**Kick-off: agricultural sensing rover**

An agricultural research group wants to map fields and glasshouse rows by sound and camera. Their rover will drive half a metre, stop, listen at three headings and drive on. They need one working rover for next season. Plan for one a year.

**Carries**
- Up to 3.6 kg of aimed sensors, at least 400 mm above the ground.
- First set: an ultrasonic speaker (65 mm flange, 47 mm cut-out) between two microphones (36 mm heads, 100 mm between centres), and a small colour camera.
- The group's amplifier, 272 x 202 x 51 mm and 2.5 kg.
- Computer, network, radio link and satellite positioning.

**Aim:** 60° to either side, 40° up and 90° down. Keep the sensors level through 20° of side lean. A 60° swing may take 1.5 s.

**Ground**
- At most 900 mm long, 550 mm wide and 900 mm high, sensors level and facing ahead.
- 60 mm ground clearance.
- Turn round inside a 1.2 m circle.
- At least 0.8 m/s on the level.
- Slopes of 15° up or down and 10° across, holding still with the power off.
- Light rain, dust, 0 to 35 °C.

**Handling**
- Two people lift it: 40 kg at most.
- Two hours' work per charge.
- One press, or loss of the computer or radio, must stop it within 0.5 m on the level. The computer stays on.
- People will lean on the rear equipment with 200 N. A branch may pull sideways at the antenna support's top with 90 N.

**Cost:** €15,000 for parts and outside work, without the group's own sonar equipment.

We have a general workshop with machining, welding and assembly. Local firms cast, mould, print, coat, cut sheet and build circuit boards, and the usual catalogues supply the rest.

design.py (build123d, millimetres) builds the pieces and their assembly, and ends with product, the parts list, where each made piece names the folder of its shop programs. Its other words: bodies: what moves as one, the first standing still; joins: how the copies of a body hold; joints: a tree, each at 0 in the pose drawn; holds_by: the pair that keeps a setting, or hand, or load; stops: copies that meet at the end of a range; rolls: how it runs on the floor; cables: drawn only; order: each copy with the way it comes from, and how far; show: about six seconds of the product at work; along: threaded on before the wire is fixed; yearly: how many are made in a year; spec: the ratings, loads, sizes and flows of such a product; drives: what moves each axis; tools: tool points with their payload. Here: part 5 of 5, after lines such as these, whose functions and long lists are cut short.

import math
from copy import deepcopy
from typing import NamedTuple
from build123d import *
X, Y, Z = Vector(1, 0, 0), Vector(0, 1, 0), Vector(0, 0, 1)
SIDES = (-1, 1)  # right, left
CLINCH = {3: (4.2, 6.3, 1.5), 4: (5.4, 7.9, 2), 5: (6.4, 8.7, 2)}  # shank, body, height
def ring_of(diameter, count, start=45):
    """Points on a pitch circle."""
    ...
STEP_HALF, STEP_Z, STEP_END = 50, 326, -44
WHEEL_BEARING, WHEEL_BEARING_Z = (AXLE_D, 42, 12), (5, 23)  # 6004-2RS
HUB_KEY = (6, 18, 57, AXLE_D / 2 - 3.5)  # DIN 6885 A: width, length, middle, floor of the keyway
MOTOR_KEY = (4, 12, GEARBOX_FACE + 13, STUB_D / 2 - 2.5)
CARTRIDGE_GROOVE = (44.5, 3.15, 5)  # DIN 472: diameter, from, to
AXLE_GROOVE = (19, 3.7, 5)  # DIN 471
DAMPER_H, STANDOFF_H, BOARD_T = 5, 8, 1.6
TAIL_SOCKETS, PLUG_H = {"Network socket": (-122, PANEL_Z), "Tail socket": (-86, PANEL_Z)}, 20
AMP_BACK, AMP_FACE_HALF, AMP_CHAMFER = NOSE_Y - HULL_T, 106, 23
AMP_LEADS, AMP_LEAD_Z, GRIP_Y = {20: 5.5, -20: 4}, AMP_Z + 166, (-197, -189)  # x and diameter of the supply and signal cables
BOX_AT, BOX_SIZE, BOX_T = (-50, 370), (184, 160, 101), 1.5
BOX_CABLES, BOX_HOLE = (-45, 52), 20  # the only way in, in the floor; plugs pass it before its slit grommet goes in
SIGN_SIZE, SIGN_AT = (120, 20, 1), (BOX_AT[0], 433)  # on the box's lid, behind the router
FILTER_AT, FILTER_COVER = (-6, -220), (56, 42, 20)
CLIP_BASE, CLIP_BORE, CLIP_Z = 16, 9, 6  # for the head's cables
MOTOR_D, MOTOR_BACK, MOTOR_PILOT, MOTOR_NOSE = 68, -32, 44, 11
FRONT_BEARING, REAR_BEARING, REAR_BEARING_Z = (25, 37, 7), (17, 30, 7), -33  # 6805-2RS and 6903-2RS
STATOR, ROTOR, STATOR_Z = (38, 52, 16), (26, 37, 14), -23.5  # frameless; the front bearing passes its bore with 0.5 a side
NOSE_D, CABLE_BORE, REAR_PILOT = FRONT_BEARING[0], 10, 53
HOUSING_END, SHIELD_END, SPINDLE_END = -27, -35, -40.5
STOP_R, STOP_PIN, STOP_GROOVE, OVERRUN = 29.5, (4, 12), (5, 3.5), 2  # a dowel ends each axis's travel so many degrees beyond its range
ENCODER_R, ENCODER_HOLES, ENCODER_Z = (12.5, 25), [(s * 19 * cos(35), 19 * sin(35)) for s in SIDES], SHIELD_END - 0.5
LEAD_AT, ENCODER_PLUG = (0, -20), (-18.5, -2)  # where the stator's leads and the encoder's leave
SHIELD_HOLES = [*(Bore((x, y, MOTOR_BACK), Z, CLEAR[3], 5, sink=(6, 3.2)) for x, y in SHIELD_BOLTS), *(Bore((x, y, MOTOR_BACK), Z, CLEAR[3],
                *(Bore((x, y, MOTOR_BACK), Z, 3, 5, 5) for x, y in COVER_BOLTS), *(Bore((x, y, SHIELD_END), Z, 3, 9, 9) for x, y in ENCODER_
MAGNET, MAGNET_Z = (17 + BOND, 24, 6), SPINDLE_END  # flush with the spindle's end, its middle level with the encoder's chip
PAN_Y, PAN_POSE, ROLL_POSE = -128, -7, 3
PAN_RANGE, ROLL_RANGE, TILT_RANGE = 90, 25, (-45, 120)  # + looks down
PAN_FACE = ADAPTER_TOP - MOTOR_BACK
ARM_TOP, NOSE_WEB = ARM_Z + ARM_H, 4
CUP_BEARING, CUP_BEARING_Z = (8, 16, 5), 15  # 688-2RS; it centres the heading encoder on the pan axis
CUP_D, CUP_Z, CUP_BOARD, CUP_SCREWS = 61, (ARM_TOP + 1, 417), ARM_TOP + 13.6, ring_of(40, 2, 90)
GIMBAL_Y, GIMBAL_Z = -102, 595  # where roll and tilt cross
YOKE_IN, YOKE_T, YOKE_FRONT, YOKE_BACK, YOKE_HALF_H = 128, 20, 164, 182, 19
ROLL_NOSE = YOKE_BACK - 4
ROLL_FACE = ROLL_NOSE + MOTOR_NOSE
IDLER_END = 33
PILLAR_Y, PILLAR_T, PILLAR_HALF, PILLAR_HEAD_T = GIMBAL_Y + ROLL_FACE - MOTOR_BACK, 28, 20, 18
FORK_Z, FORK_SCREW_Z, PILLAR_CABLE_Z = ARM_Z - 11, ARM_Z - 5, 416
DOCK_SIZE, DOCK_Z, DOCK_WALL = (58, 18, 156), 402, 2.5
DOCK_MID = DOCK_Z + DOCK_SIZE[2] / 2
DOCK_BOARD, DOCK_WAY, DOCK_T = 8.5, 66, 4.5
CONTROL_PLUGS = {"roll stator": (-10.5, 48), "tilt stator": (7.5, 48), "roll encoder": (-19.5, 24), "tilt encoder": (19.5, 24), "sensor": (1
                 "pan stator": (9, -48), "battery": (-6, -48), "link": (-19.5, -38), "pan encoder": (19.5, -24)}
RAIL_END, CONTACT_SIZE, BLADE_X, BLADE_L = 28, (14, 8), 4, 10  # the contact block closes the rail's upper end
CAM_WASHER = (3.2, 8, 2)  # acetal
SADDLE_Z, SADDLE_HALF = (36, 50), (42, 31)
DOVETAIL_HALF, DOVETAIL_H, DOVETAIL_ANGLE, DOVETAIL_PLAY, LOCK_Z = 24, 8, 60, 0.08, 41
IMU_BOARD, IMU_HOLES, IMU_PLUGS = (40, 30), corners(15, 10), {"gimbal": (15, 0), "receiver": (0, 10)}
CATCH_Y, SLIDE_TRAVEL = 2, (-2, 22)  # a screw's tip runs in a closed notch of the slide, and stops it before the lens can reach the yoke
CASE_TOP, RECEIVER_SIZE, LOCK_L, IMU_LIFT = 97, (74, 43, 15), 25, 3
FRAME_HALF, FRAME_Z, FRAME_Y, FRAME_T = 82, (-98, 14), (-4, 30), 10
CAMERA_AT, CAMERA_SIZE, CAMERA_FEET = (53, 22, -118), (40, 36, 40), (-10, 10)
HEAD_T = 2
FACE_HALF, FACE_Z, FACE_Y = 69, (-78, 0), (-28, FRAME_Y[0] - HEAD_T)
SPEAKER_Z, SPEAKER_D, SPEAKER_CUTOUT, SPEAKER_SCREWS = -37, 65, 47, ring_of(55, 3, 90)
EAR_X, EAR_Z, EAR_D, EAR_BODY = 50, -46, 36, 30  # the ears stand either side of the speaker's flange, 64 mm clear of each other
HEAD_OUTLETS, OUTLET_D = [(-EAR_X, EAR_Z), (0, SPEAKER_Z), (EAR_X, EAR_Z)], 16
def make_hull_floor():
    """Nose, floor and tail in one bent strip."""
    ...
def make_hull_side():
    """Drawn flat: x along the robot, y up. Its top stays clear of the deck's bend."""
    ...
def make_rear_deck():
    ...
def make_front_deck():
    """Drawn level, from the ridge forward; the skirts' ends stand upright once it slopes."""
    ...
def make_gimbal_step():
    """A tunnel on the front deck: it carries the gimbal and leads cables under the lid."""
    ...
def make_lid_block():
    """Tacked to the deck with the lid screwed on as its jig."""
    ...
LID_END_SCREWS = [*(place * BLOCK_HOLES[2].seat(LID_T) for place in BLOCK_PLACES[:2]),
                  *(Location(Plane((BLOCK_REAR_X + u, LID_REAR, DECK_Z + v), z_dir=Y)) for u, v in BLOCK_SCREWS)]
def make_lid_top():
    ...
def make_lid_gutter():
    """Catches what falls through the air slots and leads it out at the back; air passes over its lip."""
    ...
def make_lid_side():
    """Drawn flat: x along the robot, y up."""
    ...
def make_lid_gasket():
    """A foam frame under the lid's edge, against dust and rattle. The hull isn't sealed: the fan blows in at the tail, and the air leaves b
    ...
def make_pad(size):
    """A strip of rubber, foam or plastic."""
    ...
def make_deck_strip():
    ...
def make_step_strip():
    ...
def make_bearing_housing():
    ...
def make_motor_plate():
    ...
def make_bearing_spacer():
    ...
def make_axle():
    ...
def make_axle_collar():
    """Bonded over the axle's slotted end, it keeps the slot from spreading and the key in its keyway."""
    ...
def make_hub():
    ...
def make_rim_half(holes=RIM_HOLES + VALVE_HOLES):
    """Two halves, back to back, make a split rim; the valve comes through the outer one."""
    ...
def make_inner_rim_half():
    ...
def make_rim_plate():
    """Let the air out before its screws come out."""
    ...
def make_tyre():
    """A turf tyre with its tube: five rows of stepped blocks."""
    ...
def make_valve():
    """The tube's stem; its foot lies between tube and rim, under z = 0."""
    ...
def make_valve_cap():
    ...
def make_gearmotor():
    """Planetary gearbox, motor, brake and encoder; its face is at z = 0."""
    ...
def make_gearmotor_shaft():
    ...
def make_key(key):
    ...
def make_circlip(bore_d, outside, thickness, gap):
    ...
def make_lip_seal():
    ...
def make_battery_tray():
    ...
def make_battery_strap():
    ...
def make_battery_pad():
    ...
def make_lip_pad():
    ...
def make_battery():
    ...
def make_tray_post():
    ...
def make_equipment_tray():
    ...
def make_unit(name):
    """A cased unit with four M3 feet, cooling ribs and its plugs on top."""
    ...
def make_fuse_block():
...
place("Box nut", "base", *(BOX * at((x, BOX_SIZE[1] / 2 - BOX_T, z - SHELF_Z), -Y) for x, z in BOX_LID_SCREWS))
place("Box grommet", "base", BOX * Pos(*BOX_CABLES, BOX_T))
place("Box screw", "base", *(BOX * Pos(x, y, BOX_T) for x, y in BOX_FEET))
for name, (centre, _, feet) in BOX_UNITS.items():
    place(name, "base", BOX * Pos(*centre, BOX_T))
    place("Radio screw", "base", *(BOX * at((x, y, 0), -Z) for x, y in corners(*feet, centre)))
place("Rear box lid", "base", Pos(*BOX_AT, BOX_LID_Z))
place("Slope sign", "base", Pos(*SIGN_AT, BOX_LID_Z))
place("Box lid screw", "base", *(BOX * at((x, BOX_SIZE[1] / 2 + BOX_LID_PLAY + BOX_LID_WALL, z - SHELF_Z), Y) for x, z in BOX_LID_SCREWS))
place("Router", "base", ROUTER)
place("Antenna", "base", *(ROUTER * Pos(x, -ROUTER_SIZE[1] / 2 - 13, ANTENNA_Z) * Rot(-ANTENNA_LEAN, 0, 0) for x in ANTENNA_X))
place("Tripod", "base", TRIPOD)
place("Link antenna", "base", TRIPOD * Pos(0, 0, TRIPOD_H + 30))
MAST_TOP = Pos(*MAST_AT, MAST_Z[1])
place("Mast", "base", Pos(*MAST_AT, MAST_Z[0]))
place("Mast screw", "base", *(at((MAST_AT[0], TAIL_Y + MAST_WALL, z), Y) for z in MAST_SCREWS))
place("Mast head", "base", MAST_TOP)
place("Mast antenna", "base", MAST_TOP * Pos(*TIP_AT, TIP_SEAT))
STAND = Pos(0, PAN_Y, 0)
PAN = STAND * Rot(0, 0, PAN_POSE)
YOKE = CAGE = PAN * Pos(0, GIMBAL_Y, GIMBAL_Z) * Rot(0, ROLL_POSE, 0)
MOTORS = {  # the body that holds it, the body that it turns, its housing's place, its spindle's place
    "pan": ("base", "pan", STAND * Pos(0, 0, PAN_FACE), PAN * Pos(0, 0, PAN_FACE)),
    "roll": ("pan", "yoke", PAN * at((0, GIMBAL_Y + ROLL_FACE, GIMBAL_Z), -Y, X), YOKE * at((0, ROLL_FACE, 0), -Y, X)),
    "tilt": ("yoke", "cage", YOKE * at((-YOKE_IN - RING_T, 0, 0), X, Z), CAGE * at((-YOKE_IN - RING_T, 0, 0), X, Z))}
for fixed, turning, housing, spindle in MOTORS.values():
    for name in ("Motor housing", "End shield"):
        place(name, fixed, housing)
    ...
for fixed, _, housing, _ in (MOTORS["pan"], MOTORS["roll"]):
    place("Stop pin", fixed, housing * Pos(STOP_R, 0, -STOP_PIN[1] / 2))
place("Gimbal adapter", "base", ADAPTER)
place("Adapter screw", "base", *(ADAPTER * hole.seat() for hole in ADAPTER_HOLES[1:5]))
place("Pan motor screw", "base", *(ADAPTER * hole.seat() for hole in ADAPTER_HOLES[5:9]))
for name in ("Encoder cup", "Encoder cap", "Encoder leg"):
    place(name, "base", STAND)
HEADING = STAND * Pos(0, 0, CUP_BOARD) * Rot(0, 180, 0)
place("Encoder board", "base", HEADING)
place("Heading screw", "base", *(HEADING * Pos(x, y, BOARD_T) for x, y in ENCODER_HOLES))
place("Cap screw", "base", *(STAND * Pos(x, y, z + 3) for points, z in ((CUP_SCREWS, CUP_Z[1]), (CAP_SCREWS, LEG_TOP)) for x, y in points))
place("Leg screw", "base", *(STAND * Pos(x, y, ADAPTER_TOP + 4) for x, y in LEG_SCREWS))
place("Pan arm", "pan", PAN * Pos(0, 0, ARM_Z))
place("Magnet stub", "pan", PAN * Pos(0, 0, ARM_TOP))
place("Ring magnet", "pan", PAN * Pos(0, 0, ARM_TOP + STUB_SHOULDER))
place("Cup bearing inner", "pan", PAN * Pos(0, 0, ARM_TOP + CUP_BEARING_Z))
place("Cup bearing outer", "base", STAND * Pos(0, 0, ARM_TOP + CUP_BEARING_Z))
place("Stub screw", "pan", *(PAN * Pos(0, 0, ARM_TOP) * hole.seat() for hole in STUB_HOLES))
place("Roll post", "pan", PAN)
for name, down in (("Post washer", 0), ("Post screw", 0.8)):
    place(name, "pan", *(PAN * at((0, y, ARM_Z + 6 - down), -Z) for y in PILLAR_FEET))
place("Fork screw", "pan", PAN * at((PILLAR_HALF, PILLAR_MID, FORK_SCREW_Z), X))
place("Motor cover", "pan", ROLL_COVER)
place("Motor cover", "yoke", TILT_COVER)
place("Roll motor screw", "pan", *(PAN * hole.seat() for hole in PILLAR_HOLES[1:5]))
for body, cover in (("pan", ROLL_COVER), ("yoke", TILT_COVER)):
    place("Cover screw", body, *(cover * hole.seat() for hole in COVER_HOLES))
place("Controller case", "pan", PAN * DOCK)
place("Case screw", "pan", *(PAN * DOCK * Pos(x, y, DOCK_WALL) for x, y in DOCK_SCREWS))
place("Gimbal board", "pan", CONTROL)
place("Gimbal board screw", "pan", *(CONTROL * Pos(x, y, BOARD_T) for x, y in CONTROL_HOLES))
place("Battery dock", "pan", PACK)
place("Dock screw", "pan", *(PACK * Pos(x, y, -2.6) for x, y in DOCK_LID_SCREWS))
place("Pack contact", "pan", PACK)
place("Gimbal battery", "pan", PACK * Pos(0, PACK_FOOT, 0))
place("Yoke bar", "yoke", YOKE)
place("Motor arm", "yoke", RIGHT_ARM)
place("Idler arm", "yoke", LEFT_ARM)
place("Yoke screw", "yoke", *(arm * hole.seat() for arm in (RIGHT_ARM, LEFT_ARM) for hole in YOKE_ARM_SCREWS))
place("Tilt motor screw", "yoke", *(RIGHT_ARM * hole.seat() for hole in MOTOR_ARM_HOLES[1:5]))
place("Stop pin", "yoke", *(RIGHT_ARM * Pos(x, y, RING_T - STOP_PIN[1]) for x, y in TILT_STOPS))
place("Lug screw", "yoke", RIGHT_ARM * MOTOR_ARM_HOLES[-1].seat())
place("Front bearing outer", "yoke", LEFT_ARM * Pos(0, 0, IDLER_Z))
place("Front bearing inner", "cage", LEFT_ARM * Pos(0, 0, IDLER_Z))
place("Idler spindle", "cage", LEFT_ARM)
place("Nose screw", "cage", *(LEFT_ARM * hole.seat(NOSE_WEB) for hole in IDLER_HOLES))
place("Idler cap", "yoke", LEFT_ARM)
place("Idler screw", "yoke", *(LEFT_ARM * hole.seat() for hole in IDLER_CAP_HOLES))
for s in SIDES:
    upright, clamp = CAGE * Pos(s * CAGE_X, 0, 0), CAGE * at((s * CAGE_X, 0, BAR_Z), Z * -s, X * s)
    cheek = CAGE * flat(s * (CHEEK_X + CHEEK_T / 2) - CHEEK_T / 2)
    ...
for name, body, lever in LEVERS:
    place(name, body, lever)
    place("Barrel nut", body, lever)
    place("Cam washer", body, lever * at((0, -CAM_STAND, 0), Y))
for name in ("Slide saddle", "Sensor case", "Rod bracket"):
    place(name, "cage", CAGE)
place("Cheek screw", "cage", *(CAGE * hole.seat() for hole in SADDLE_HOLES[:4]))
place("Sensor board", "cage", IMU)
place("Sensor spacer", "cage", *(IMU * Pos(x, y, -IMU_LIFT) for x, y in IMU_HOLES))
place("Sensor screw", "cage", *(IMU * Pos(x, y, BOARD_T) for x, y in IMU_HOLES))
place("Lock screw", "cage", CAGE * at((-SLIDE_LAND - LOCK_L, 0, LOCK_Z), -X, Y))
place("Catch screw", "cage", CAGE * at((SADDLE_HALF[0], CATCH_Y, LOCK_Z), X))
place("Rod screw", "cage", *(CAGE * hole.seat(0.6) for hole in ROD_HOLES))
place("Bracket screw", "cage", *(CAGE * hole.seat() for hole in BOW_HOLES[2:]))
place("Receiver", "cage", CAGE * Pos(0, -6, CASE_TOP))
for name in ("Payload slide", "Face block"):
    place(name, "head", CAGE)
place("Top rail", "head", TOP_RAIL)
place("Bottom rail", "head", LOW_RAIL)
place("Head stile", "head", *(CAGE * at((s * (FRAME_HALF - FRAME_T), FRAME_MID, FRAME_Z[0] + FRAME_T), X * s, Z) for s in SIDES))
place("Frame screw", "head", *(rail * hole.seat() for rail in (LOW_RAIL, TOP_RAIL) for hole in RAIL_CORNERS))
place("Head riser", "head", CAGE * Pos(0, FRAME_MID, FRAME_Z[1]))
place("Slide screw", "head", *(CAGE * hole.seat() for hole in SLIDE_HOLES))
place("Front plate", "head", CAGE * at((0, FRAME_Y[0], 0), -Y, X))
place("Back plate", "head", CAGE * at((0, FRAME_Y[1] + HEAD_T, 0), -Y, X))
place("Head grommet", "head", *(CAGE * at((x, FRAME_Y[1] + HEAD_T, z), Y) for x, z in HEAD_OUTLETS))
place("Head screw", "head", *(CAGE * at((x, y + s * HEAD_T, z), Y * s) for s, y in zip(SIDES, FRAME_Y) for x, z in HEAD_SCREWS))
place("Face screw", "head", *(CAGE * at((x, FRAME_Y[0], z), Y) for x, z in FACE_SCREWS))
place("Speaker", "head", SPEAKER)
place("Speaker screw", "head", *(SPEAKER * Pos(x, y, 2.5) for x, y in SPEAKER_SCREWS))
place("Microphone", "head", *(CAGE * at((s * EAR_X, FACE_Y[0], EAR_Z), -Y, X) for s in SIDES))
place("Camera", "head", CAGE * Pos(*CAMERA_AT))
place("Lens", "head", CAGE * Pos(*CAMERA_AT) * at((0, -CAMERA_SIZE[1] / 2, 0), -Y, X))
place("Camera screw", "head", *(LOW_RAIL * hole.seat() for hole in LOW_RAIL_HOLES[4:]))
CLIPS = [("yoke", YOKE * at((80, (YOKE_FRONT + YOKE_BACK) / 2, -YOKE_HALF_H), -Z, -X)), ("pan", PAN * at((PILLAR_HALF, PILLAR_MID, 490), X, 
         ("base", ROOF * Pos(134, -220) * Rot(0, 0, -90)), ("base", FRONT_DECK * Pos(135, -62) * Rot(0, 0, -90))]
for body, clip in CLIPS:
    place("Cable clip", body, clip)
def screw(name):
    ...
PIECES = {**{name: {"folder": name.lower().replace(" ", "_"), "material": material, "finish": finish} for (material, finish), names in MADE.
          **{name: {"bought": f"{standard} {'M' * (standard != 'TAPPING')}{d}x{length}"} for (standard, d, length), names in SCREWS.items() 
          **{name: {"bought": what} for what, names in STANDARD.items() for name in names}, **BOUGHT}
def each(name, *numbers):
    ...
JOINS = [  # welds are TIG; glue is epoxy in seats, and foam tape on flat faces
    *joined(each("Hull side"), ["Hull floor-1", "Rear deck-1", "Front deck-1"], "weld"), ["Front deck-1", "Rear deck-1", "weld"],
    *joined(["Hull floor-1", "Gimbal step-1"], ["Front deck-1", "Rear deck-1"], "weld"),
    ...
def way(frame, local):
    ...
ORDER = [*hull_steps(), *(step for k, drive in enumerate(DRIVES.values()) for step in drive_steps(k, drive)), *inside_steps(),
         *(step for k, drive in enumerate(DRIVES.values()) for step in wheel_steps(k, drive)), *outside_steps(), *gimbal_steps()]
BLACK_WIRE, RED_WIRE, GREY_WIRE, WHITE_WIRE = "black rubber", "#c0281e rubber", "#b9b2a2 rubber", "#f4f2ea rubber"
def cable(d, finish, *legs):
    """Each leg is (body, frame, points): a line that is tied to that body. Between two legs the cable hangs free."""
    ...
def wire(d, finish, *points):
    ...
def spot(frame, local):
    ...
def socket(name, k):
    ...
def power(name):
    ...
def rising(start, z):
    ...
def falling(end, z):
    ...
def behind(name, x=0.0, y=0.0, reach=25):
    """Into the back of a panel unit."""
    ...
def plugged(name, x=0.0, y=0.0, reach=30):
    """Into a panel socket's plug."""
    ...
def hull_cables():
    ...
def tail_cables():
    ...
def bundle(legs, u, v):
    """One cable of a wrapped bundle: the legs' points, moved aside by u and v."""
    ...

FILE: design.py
def sonar_cables():
    terminal_y, terminal_z, tunnel_z = AMP_BACK + 4, AMP_LEAD_Z, 314
    filter_z, back = STEP_Z + 7, FRAME_Y[1] + HEAD_T

    def to_amplifier(x):
        return [(1.3 * x, -25, tunnel_z), (1.3 * x, -115, tunnel_z), (x, -175, terminal_z), (x, terminal_y, terminal_z)]

    def clip(k, *further):
        body, frame = CLIPS[k]
        return body, HOME, [*(spot(frame, (x, 0, CLIP_Z)) for x in (-22, 22)), *further]
    cables = [wire(d, finish, *rising(start, tunnel_z), *to_amplifier(x))
              for (x, d), finish, start in zip(AMP_LEADS.items(), (BLACK_WIRE, GREY_WIRE), (socket("Amplifier converter", 1), socket("Signal converter", 2)))]
    loop = [(78, -236, 326), (100, -205, 348), (88, -166, 345), (70, -176, 336), (64, -232, 346), (108, -228, 358), (70, -200, 378)]  # lies loose: the head draws it out as it turns
    for s, finish in zip(SIDES, (RED_WIRE, BLACK_WIRE)):
        x, y = FILTER_AT[0], FILTER_AT[1] + 2 * s
        cables += [wire(1.8, finish, (-105 - 4 * s, terminal_y, terminal_z), (-105 - 4 * s, y, terminal_z), (-66, y, filter_z), (x - 20, y, filter_z)),
                   cable(1.8, finish, ("base", HOME, [(x + 20, y, filter_z), (x + 58, y, filter_z), *((u + s, v - s, z + s) for u, v, z in loop)]),
                         ("head", CAGE, [(2 * s, back + 26, SPEAKER_Z - 28), (2 * s, back + 26, SPEAKER_Z), (2 * s, FACE_Y[0] + 26, SPEAKER_Z)]))]
    # Both ears and the camera are wrapped as one bundle. Four clips lead it round the gimbal, with a loop for each axis; no loop is long enough to reach a tyre.
    route = [("head", CAGE, [(84, 66, -52), (104, 70, -70)]), ("yoke", YOKE, [(112, 84, -125), (118, 140, -120), (128, 173, -50)]), clip(0),
             ("pan", PAN, [(44, 92, 572), (52, 122, 560)]), clip(1), ("base", HOME, [(56, 8, 415), (62, 132, 392), (106, 202, 394), (134, 142, 376)]),
             clip(2, (150, 12, 362), (166, -16, 338), (158, -62, 314)), clip(3, spot(PANELS["Head socket"], (20, 30, 52)), *plugged("Head socket", reach=32))]
    head = [((-EAR_X, FACE_Y[0] + 48, EAR_Z), socket("Signal converter", 3), 280), ((EAR_X, FACE_Y[0] + 48, EAR_Z), socket("Signal converter", 4), 275),
            ((CAMERA_AT[0], CAMERA_AT[1] + CAMERA_SIZE[1] / 2 + 6, CAMERA_AT[2]), socket("Computer", 9), 290)]
    for (start, end, z), (u, v) in zip(head, ring_of(4.7, 3)):
        (body, frame, points), *legs = bundle(route, u, v)
        cables += [cable(4, GREY_WIRE, (body, frame, [spot(CAGE, start), spot(CAGE, (start[0], 66 + 2 * u, start[2])), *points]), *legs),
                   wire(4, GREY_WIRE, *behind("Head socket", u, v)[::-1], (100 + 2 * u, -70, 240), (end[0], -45, z), *falling(end, z))]
    hole_z = CUP_BOARD - 3
    heading = [*(spot(HEADING, (ENCODER_PLUG[0], y, BOARD_T + 1.5)) for y in (ENCODER_PLUG[1] - 3, -17)),
               *(spot(STAND, local) for local in ((0, -19, hole_z), (0, -44, hole_z), (12, -64, 358), (76, -70, 345)))]
    return [*cables, wire(3, BLACK_WIRE, *heading, *plugged("Head socket", -6, 0, 24)),
            wire(3, BLACK_WIRE, *behind("Head socket", -6)[::-1], (60, -80, 240), (-30, -45, 290), *falling(socket("Computer", 8), 290)),
            *(wire(2.2, finish, *behind("Gimbal socket", x, reach=14)[::-1], (x - 60, -45, 284), *falling(end, z))
              for x, finish, end, z in ((-2, GREY_WIRE, socket("Computer", 7), 290), (2, RED_WIRE, power("run"), 290)))]


def gimbal_cables():
    case, channel_z, groove_y = PAN * DOCK, ARM_TOP - 2.8, YOKE_FRONT + 4
    inside, behind, sensor_z = DOCK_BOARD + 5, ROLL_FACE - MOTOR_BACK + PILLAR_HEAD_T, SADDLE_Z[1] + IMU_LIFT + BOARD_T
    stator_foot, plug_x, plug_z = (LEAD_AT[1] - 0.5, STATOR_Z), -ENCODER_PLUG[0], ENCODER_Z - BOARD_T - 1.5
    plug = [(plug_x, ENCODER_PLUG[1] - 3, plug_z), (plug_x, -13, plug_z)]

    def to_board(x, name):
        """Through the case's wall and on to a plug of the gimbal board."""
        u, v = CONTROL_PLUGS[name]
        end = math.copysign(1, v)
        return [spot(case, local) for local in ((-x, end * DOCK_WAY, inside + 1.5), (u, end * (DOCK_WAY - 6), inside + 1.5), (u, v + end * 12, inside), (u, v + end * 3, inside - 2))]

    def up_pan(x, name):
        """Up the spindle and along the arm, with an arch that pays out as the post slides back."""
        arch = [(48, channel_z), (48, 446), (92, 446), (92, PILLAR_CABLE_Z - 1)]
        return "pan", HOME, [*(spot(PAN, (x, y, z)) for y, z in ((0, PAN_FACE - 5), (0, channel_z), *arch)), *to_board(x, name)]

    def down_post(x, depth, name):
        return [spot(PAN, (x, GIMBAL_Y + behind + depth, DOCK_MID + DOCK_WAY)), *to_board(x, name)]

    def through_roll(x, name):
        return "pan", HOME, [*(spot(PAN, (x, GIMBAL_Y + y, GIMBAL_Z)) for y in (behind - 14, behind + 7)), *down_post(x, 7, name)]

    def along_yoke(s, x, z):
        return [(s * (YOKE_IN + IDLER_END + 3), 52, z), (s * (YOKE_IN + 5), 92, z), (s * (YOKE_IN + 5), 128, z), (s * 110, groove_y, z), (x, groove_y, z), (x, ROLL_NOSE + 8, z)]
    pan, roll, tilt = (MOTORS[axis][2] for axis in ("pan", "roll", "tilt"))
    under, low, lid, supply = MOTOR_BACK - 17, MOTOR_BACK - PILLAR_HEAD_T - 4, MOTOR_BACK - 6.5, CONTROL_PLUGS["battery"]
    return [cable(2.2, BLACK_WIRE, ("base", pan, [(-1, *stator_foot), (-1, stator_foot[0], under), (-2.9, 0, under), (-2.9, 0, MOTOR_BACK - 4)]), up_pan(-2.9, "pan stator")),
            cable(1.8, GREY_WIRE, ("base", pan, [*plug, (plug_x - 4, -13, under), (3, 0, under), (3, 0, MOTOR_BACK - 4)]), up_pan(3, "pan encoder")),
            *(cable(d, finish, ("base", HOME, [spot(PANELS["Gimbal socket"], (x, 0, PLUG_H)), (x, PAN_Y, STEP_Z - 3), (x, PAN_Y, STEP_Z + 8)]), up_pan(x, "link"))
              for d, finish, x in ((2.2, GREY_WIRE, -0.6), (1.4, RED_WIRE, 1.3))),  # the link, and the run input's pair
            cable(2.2, BLACK_WIRE, ("pan", HOME, [spot(roll, (-1.2, *stator_foot)), spot(roll, (-1.2, stator_foot[0], low)), *down_post(-1.2, 4, "roll stator")])),
            cable(1.8, GREY_WIRE, ("pan", HOME, [*(spot(roll, local) for local in (*plug, (12, -13, low + 8), (1.5, -14, low))), *down_post(1.5, 4, "roll encoder")])),
            cable(2.2, BLACK_WIRE, ("yoke", HOME, [*(spot(tilt, (-1.2, y, z)) for y, z in (stator_foot, (stator_foot[0], lid), (-40, lid))), *(spot(YOKE, local) for local in along_yoke(-1, -2.3, -1.2))]), through_roll(-2.3, "tilt stator")),
            cable(1.8, GREY_WIRE, ("yoke", HOME, [*(spot(tilt, local) for local in (*plug, (1.8, -17, lid), (1.8, -40, lid))), *(spot(YOKE, local) for local in along_yoke(-1, 0, 1.4))]), through_roll(0, "tilt encoder")),
            *(cable(1.5, WHITE_WIRE, ("cage", CAGE, [(IMU_PLUGS["gimbal"][0], v, sensor_z + 1), (26, v, 64), (62, v, 64), (91, v, 36), (91, v, 0), (YOKE_IN - 4, v, 0)]),
                    ("yoke", YOKE, [(YOKE_IN + 20, 0, v), (YOKE_IN + IDLER_END + 8, 0, v), *along_yoke(1, 2.3, v)]), through_roll(2.3 + v / 2, "sensor")) for v in (-0.8, 0.8)),  # supply and data
            *(cable(1.8, finish, ("pan", case, [(s * BLADE_X, RAIL_END - 4, DOCK_SIZE[1] - 0.7), (s * BLADE_X, 10, DOCK_SIZE[1] - 1.5), (supply[0] + 2.5 * s, -72, DOCK_SIZE[1] - 1.2),
                                                (supply[0] + 2.5 * s, -72, inside - 1), (supply[0] + 2.5 * s, supply[1] - 2, inside - 1)]))
              for s, finish in zip(SIDES, (BLACK_WIRE, RED_WIRE))),
            *(cable(1.5, BLACK_WIRE, ("cage", CAGE, [(x, 0, CASE_TOP), (x, 0, 75), (x, IMU_PLUGS["receiver"][1], sensor_z)])) for x in (-1, 1)),
            cable(1.5, BLACK_WIRE, ("cage", CAGE, [(20, 15.5, 104), (20, 45, 106), (0, 95, 104), (-45, 95, 100), (-50, 50, 102), (-20, 40, 104), (-20, 15.5, 104)])),  # the receiver's aerial
            *(cable(2, BLACK_WIRE, ("head", CAGE, [(s * x, y, -42) for x, y in ((FACE_HALF + 1, FACE_Y[1] - 1), (FRAME_HALF + 2, FACE_Y[1] - 1), (FRAME_HALF + 2, FRAME_Y[1] + HEAD_T + 1), (FACE_HALF, FRAME_Y[1] + HEAD_T + 1))]))
              for s in SIDES),  # cable ties round the stiles
            cable(5, "#dd6f4c fabric", ("yoke", YOKE, [(136, -20, -20), (136, -20, -50), (122, -12, -105), (138, -12, -162), (166, -12, -150), (158, -12, -75), (143, -20, -45), (143, -20, -20)]))]  # a tying strap


CABLES = [*hull_cables(), *tail_cables(), *sonar_cables(), *gimbal_cables()]


if __name__ == "__main__":
    assembly = Compound(children=[
        *copies("Hull floor", make_hull_floor()),  # Hull floor
        *copies("Rear deck", make_rear_deck()),  # Rear deck
        *copies("Gimbal step", make_gimbal_step()),  # Gimbal step
        *copies("Lid top", make_lid_top()),  # Lid top
        *copies("Lid gutter", make_lid_gutter()),  # Lid gutter
        *copies("Tail shelf", make_tail_shelf()),  # Tail shelf
        *copies("Cord grip", make_cord_grip()),  # Cord grip
        *copies("Hull side", make_hull_side()),  # Hull side
        *copies("Front deck", make_front_deck()),  # Front deck
        *copies("Lid block", make_lid_block()),  # Lid block
        *copies("Lid side", make_lid_side()),  # Lid side
        *copies("Lid gasket", make_lid_gasket()),  # Lid gasket
        *copies("Lid screw", screw("Lid screw")),  # Lid screw
        *copies("Deck strip", make_deck_strip()),  # Deck strip
        *copies("Step strip", make_step_strip()),  # Step strip
        *copies("Grip screw", screw("Grip screw")),  # Grip screw
        *copies("Bracket nut", make_clinch_nut(5)),  # Bracket nut
        *copies("Tail nut", make_clinch_nut(5)),  # Tail nut
        *copies("Step nut", make_clinch_nut(5)),  # Step nut
        *copies("Bearing housing", make_bearing_housing()),  # Bearing housing
        *copies("Motor plate", make_motor_plate()),  # Motor plate
        *copies("Drive nut", make_clinch_nut(5)),  # Drive nut
        *copies("Drive screw", screw("Drive screw")),  # Drive screw
        *copies("Plate screw", screw("Plate screw")),  # Plate screw
        *copies("Gearbox screw", screw("Gearbox screw")),  # Gearbox screw
        *copies("Gearmotor", make_gearmotor()),  # Gearmotor
        *copies("Wheel bearing outer", make_bearing_ring(WHEEL_BEARING, outer=True)),  # Wheel bearing outer
        *copies("Housing circlip", make_circlip(37.5, CARTRIDGE_GROOVE[0], 1.75, 10)),  # Housing circlip
        *copies("Lip seal", make_lip_seal()),  # Lip seal
        *copies("Axle", make_axle()),  # Axle
        *copies("Gearmotor shaft", make_gearmotor_shaft()),  # Gearmotor shaft
        *copies("Hub", make_hub()),  # Hub
        *copies("Wheel bearing inner", make_bearing_ring(WHEEL_BEARING, outer=False)),  # Wheel bearing inner
        *copies("Bearing spacer", make_bearing_spacer()),  # Bearing spacer
        *copies("Axle circlip", make_circlip(AXLE_GROOVE[0], 23.4, 1.2, 6)),  # Axle circlip
        *copies("Axle collar", make_axle_collar()),  # Axle collar
        *copies("Coupling key", make_key(MOTOR_KEY)),  # Coupling key
        *copies("Hub key", make_key(HUB_KEY)),  # Hub key
        *copies("Rim half", make_rim_half()),  # Rim half
        *copies("Inner rim half", make_inner_rim_half()),  # Inner rim half
        *copies("Tyre", make_tyre()),  # Tyre
        *copies("Valve", make_valve()),  # Valve
        *copies("Valve cap", make_valve_cap()),  # Valve cap
        *copies("Rim plate", make_rim_plate()),  # Rim plate
        *copies("Rim screw", screw("Rim screw")),  # Rim screw
        *copies("Axle washer", make_ring(8.4, 24, 2)),  # Axle washer
        *copies("Axle screw", screw("Axle screw")),  # Axle screw
        *copies("Battery tray", make_battery_tray()),  # Battery tray
        *copies("Lip pad", make_lip_pad()),  # Lip pad
        *copies("Battery", make_battery()),  # Battery
        *copies("Battery pad", make_battery_pad()),  # Battery pad
        *copies("Battery strap", make_battery_strap()),  # Battery strap
        *copies("Strap nut", make_clinch_nut(5)),  # Strap nut
        *copies("Floor screw", screw("Floor screw")),  # Floor screw
        *copies("Tray post", make_tray_post()),  # Tray post
        *copies("Equipment tray", make_equipment_tray()),  # Equipment tray
        *copies("Tray screw", screw("Tray screw")),  # Tray screw
        *copies("Computer", make_unit("Computer")),  # Computer
        *copies("Computer screw", screw("Computer screw")),  # Computer screw
        *copies("Signal converter", make_unit("Signal converter")),  # Signal converter
        *copies("Unit screw", screw("Unit screw")),  # Unit screw
        *copies("Computer converter", make_unit("Computer converter")),  # Computer converter
        *copies("Amplifier converter", make_unit("Amplifier converter")),  # Amplifier converter
        *copies("Contactor", make_unit("Contactor")),  # Contactor
        *copies("Main fuse", make_unit("Main fuse")),  # Main fuse
        *copies("Fuse block", make_fuse_block()),  # Fuse block
        *copies("Damper", make_ring(3.2, 10, DAMPER_H)),  # Damper
        *copies("Power board", make_power_board()),  # Power board
        *copies("Standoff", make_ring(3, CLINCH[3][0], STANDOFF_H)),  # Standoff
        *copies("Power board screw", screw("Power board screw")),  # Power board screw
        *copies("Motor driver", make_motor_driver()),  # Motor driver
        *copies("Driver screw", screw("Driver screw")),  # Driver screw
        *copies("Stop button", make_stop_button()),  # Stop button
        *copies("Panel nut", make_hexagon(27, 5, 22)),  # Panel nut
        *copies("Isolator", make_isolator()),  # Isolator
        *copies("Charging socket", make_charging_socket()),  # Charging socket
        *copies("Network socket", make_panel_socket()),  # Network socket
        *copies("Tail socket", make_panel_socket()),  # Tail socket
        *copies("Head socket", make_panel_socket()),  # Head socket
        *copies("Gimbal socket", make_panel_socket()),  # Gimbal socket
        *copies("Fan", make_fan()),  # Fan
        *copies("Fan filter", make_fan_filter()),  # Fan filter
        *copies("Fan screw", screw("Fan screw")),  # Fan screw
        *copies("Fan nut", make_hexagon(7, 3.2, 4)),  # Fan nut
        *copies("Amplifier", make_amplifier()),  # Amplifier
        *copies("Amplifier cap", make_amplifier_cap()),  # Amplifier cap
        *copies("Amplifier bracket", make_amplifier_bracket()),  # Amplifier bracket
        *copies("Amplifier screw", screw("Amplifier screw")),  # Amplifier screw
        *copies("Hanger screw", screw("Hanger screw")),  # Hanger screw
        *copies("Speaker filter", make_speaker_filter()),  # Speaker filter
        *copies("Filter cover", make_filter_cover()),  # Filter cover
        *copies("Shelf gusset", make_shelf_gusset()),  # Shelf gusset
        *copies("Shelf screw", screw("Shelf screw")),  # Shelf screw
        *copies("Shelf nut", make_clinch_nut(4)),  # Shelf nut
        *copies("Rear box", make_rear_box()),  # Rear box
        *copies("Rear box end", make_rear_box_end()),  # Rear box end
        *copies("Box nut", make_clinch_nut(4)),  # Box nut
        *copies("Box grommet", make_grommet(BOX_HOLE, BOX_T)),  # Box grommet
        *copies("Box screw", screw("Box screw")),  # Box screw
        *copies("Satellite receiver", make_unit("Satellite receiver")),  # Satellite receiver
        *copies("Radio screw", screw("Radio screw")),  # Radio screw
        *copies("Radio modem", make_unit("Radio modem")),  # Radio modem
        *copies("Rear box lid", make_rear_box_lid()),  # Rear box lid
        *copies("Box lid screw", screw("Box lid screw")),  # Box lid screw
        *copies("Slope sign", make_pad(SIGN_SIZE)),  # Slope sign
        *copies("Router", make_router()),  # Router
        *copies("Antenna", make_antenna()),  # Antenna
        *copies("Tripod", make_tripod()),  # Tripod
        *copies("Link antenna", make_link_antenna()),  # Link antenna
        *copies("Mast", make_mast()),  # Mast
        *copies("Mast screw", screw("Mast screw")),  # Mast screw
        *copies("Mast head", make_mast_head()),  # Mast head
        *copies("Mast antenna", make_mast_antenna()),  # Mast antenna
        *copies("Motor housing", make_motor_housing()),  # Motor housing
        *copies("End shield", make_end_shield()),  # End shield
        *copies("Shield screw", screw("Shield screw")),  # Shield screw
        *copies("Wave washer", make_wave_washer()),  # Wave washer
        *copies("Stop pin", make_dowel(*STOP_PIN)),  # Stop pin
        *copies("Lead sleeve", make_ring(4.8, 6.2, SHIELD_HOLES[-1].depth)),  # Lead sleeve
        *copies("Spindle sleeve", make_ring(9.2, CABLE_BORE + 0.3, MOTOR_NOSE - SPINDLE_END + NOSE_WEB)),  # Spindle sleeve
        *copies("Stator", make_ring(*STATOR)),  # Stator
        *copies("Motor spindle", make_motor_spindle()),  # Motor spindle
        *copies("Rotor", make_ring(*ROTOR)),  # Rotor
        *copies("Ring magnet", make_ring(*MAGNET)),  # Ring magnet
        *copies("Front bearing outer", make_bearing_ring(FRONT_BEARING, outer=True)),  # Front bearing outer
        *copies("Front bearing inner", make_bearing_ring(FRONT_BEARING, outer=False)),  # Front bearing inner
        *copies("Rear bearing outer", make_bearing_ring(REAR_BEARING, outer=True)),  # Rear bearing outer
        *copies("Rear bearing inner", make_bearing_ring(REAR_BEARING, outer=False)),  # Rear bearing inner
        *copies("Encoder board", make_encoder_board()),  # Encoder board
        *copies("Encoder washer", make_ring(3.2, 7, 0.5)),  # Encoder washer
        *copies("Encoder screw", screw("Encoder screw")),  # Encoder screw
        *copies("Nose screw", screw("Nose screw")),  # Nose screw
        *copies("Gimbal adapter", make_gimbal_adapter()),  # Gimbal adapter
        *copies("Adapter screw", screw("Adapter screw")),  # Adapter screw
        *copies("Pan motor screw", screw("Pan motor screw")),  # Pan motor screw
        *copies("Encoder cup", make_encoder_cup()),  # Encoder cup
        *copies("Encoder cap", make_encoder_cap()),  # Encoder cap
        *copies("Encoder leg", make_encoder_leg()),  # Encoder leg
        *copies("Heading screw", screw("Heading screw")),  # Heading screw
        *copies("Cap screw", screw("Cap screw")),  # Cap screw
        *copies("Leg screw", screw("Leg screw")),  # Leg screw
        *copies("Pan arm", make_pan_arm()),  # Pan arm
        *copies("Magnet stub", make_magnet_stub()),  # Magnet stub
        *copies("Stub screw", screw("Stub screw")),  # Stub screw
        *copies("Cup bearing outer", make_bearing_ring(CUP_BEARING, outer=True)),  # Cup bearing outer
        *copies("Cup bearing inner", make_bearing_ring(CUP_BEARING, outer=False)),  # Cup bearing inner
        *copies("Roll post", make_roll_post()),  # Roll post
        *copies("Post washer", make_ring(4.3, 9, 0.8)),  # Post washer

        *copies("Post screw", screw("Post screw")),  # Post screw
        *copies("Fork screw", screw("Fork screw")),  # Fork screw
        *copies("Motor cover", make_motor_cover()),  # Motor cover
        *copies("Roll motor screw", screw("Roll motor screw")),  # Roll motor screw
        *copies("Cover screw", screw("Cover screw")),  # Cover screw
        *copies("Controller case", make_controller_case()),  # Controller case
        *copies("Case screw", screw("Case screw")),  # Case screw
        *copies("Gimbal board", make_gimbal_board()),  # Gimbal board
        *copies("Gimbal board screw", screw("Gimbal board screw")),  # Gimbal board screw
        *copies("Battery dock", make_battery_dock()),  # Battery dock
        *copies("Dock screw", screw("Dock screw")),  # Dock screw
        *copies("Pack contact", make_pack_contact()),  # Pack contact
        *copies("Gimbal battery", make_gimbal_battery()),  # Gimbal battery
        *copies("Yoke bar", make_yoke_bar()),  # Yoke bar
        *copies("Motor arm", make_motor_arm()),  # Motor arm
        *copies("Idler arm", make_idler_arm()),  # Idler arm
        *copies("Yoke screw", screw("Yoke screw")),  # Yoke screw
        *copies("Tilt motor screw", screw("Tilt motor screw")),  # Tilt motor screw
        *copies("Lug screw", screw("Lug screw")),  # Lug screw
        *copies("Idler spindle", make_idler_spindle()),  # Idler spindle
        *copies("Idler cap", make_idler_cap()),  # Idler cap
        *copies("Idler screw", screw("Idler screw")),  # Idler screw
        *copies("Tilt hub", make_tilt_hub()),  # Tilt hub
        *copies("Upright", make_upright()),  # Upright
        *copies("Neck screw", screw("Neck screw")),  # Neck screw
        *copies("Tube plug", make_tube_plug()),  # Tube plug
        *copies("Cross clamp", make_cross_clamp()),  # Cross clamp
        *copies("Crossbar", make_crossbar()),  # Crossbar
        *copies("Bar clamp", make_bar_clamp()),  # Bar clamp
        *copies("Lever screw", screw("Lever screw")),  # Lever screw
        *copies("Small lever", make_small_lever()),  # Small lever
        *copies("Barrel nut", make_barrel_nut()),  # Barrel nut
        *copies("Cam washer", make_ring(*CAM_WASHER)),  # Cam washer
        *copies("Large lever", make_large_lever()),  # Large lever
        *copies("Slide saddle", make_slide_saddle()),  # Slide saddle
        *copies("Sensor case", make_sensor_case()),  # Sensor case
        *copies("Rod bracket", make_rod_bracket()),  # Rod bracket
        *copies("Payload slide", make_payload_slide()),  # Payload slide
        *copies("Face block", make_face_block()),  # Face block
        *copies("Cheek screw", screw("Cheek screw")),  # Cheek screw
        *copies("Sensor board", make_sensor_board()),  # Sensor board
        *copies("Sensor spacer", make_ring(3.2, 6, IMU_LIFT)),  # Sensor spacer
        *copies("Sensor screw", screw("Sensor screw")),  # Sensor screw
        *copies("Lock screw", make_lock_screw()),  # Lock screw
        *copies("Catch screw", screw("Catch screw")),  # Catch screw
        *copies("Rod screw", make_set_screw(3, 4)),  # Rod screw
        *copies("Bracket screw", screw("Bracket screw")),  # Bracket screw
        *copies("Receiver", make_receiver()),  # Receiver
        *copies("Top rail", make_top_rail()),  # Top rail
        *copies("Bottom rail", make_bottom_rail()),  # Bottom rail
        *copies("Head stile", make_head_stile()),  # Head stile
        *copies("Frame screw", screw("Frame screw")),  # Frame screw
        *copies("Head riser", make_head_riser()),  # Head riser
        *copies("Slide screw", make_screw("UNC", 6.35, 31.75)),  # Slide screw
        *copies("Front plate", make_front_plate()),  # Front plate
        *copies("Back plate", make_back_plate()),  # Back plate
        *copies("Head grommet", make_grommet(OUTLET_D, HEAD_T)),  # Head grommet
        *copies("Head screw", screw("Head screw")),  # Head screw
        *copies("Face screw", screw("Face screw")),  # Face screw
        *copies("Speaker", make_speaker()),  # Speaker
        *copies("Speaker screw", screw("Speaker screw")),  # Speaker screw
        *copies("Microphone", make_microphone()),  # Microphone
        *copies("Camera", make_camera()),  # Camera
        *copies("Lens", make_lens()),  # Lens
        *copies("Camera screw", screw("Camera screw")),  # Camera screw
        *copies("Cable clip", make_cable_clip()),  # Cable clip
    ])


def point(frame, local=(0, 0, 0)):
    return [round(v, 3) for v in (frame * Pos(local)).position]


BODIES = {body: [] for body in ("base", *WHEELS, "pan", "yoke", "cage", "head")}
for name, places in PLACES.items():
    for copy, (body, _) in zip(each(name), places):
        BODIES[body].append(copy)
RANGES = {"pan": [s * PAN_RANGE - PAN_POSE for s in SIDES], "head roll": [s * ROLL_RANGE - ROLL_POSE for s in SIDES], "tilt": list(TILT_RANGE)}

product = {
    "name": "Echolocating rover",
    "yearly": 1,  # a one-off for research
    "pieces": PIECES,
    "bodies": BODIES,
    "joins": JOINS,
    # The balance is set by hand and clamped: the post along the pan arm, the crossbars up the uprights, the cheeks along the crossbars and the slide in its saddle.
    # The pan motor could turn all round; the head's cables, and on one side the encoder's leg, allow a quarter turn each way.
    "joints": [*({"name": wheel + " wheel", "type": "hinge", "on": "base", "moves": wheel, "at": point(drive), "axis": [1, 0, 0]} for wheel, drive in DRIVES.items()),
               {"name": "pan", "type": "hinge", "on": "base", "moves": "pan", "at": point(MOTORS["pan"][2]), "axis": [0, 0, 1], "range": RANGES["pan"]},
               {"name": "head roll", "type": "hinge", "on": "pan", "moves": "yoke", "at": point(YOKE), "axis": way(YOKE, Y), "range": RANGES["head roll"]},
               {"name": "tilt", "type": "hinge", "on": "yoke", "moves": "cage", "at": point(CAGE), "axis": way(CAGE, X), "range": RANGES["tilt"]},
               {"name": "balance", "type": "slide", "on": "cage", "moves": "head", "at": point(CAGE, (0, 0, LOCK_Z)), "axis": way(CAGE, Y), "range": list(SLIDE_TRAVEL),
                "holds_by": ["Lock screw-1", "Payload slide-1"]}],
    "stops": [*({"joint": axis, "at": end + s * OVERRUN, "between": [moving, f"Stop pin-{pin}"]}
                for axis, moving, pins in (("pan", "Pan arm-1", (1, 1)), ("head roll", "Yoke bar-1", (2, 2)), ("tilt", "Tilt hub-1", (3, 4))) for s, end, pin in zip(SIDES, RANGES[axis], pins)),
              *({"joint": "balance", "at": end, "between": ["Payload slide-1", "Catch screw-1"]} for end in SLIDE_TRAVEL)],
    # Wheels: 0.16 N m x 49 x 0.8 = 6.2 N m at 73 rpm, which is nearly 1 m/s; the drivers limit the peak to 6 A.
    # Gimbal, driven directly: the bridges limit the current to 5 A, which takes 12 V over 2.3 ohm of winding and 0.1 of bridge, and 0.24 N m/A x 5 A = 1.2 N m.
    # At the rated 2.5 A a warm bridge loses 0.9 W; all three warm their board by about 35 K.
    "drives": [*({"joint": wheel + " wheel", "by": [f"Gearmotor-{k}", f"Gearmotor shaft-{k}"], "rated": 6.2, "peak": 12, "speed": 440, "brake": True} for k, wheel in enumerate(WHEELS, 1)),
               *({"joint": axis, "by": [f"Stator-{k}", f"Rotor-{k}"], "rated": 0.6, "peak": 1.2, "speed": speed} for k, (axis, speed) in enumerate((("pan", 90), ("head roll", 30), ("tilt", 100)), 1))],
    "tools": [{"on": "Payload slide-1", "at": point(CAGE), "payload_kg": 3.6}],  # the slides balance it on all three axes
    "rolls": {"along": [0, -1, 0], "wheels": [[wheel + " wheel", f"Tyre-{k}"] for k, wheel in enumerate(WHEELS, 1)]},
    "cables": CABLES,
    "order": ORDER,
    "show": [{"move": {"roll": 500}, "seconds": 1.5}, {"move": {"pan": -60 - PAN_POSE}, "seconds": 1}, {"move": {"pan": -PAN_POSE, "tilt": 25, "head roll": -15}, "seconds": 1},
             {"move": {"pan": 60 - PAN_POSE, "tilt": -15, "head roll": 12}, "seconds": 1}, {"move": {"pan": 0, "tilt": 0, "head roll": 0}, "seconds": 1}],
    "spec": {"grams": 30000, "volts": 24,
             "loads": [{"on": "Mast-1", "newtons": 90, "way": [1, 0, 0], "at": point(MAST_TOP)},  # a branch: 45 N m at the floor, where about 66 would tip the robot
                       {"on": "Rear box-1", "newtons": 200, "way": [0, 0, -1], "at": point(BOX)}]}}  # a hand leaning on the tail: 6.6 MPa in the gussets
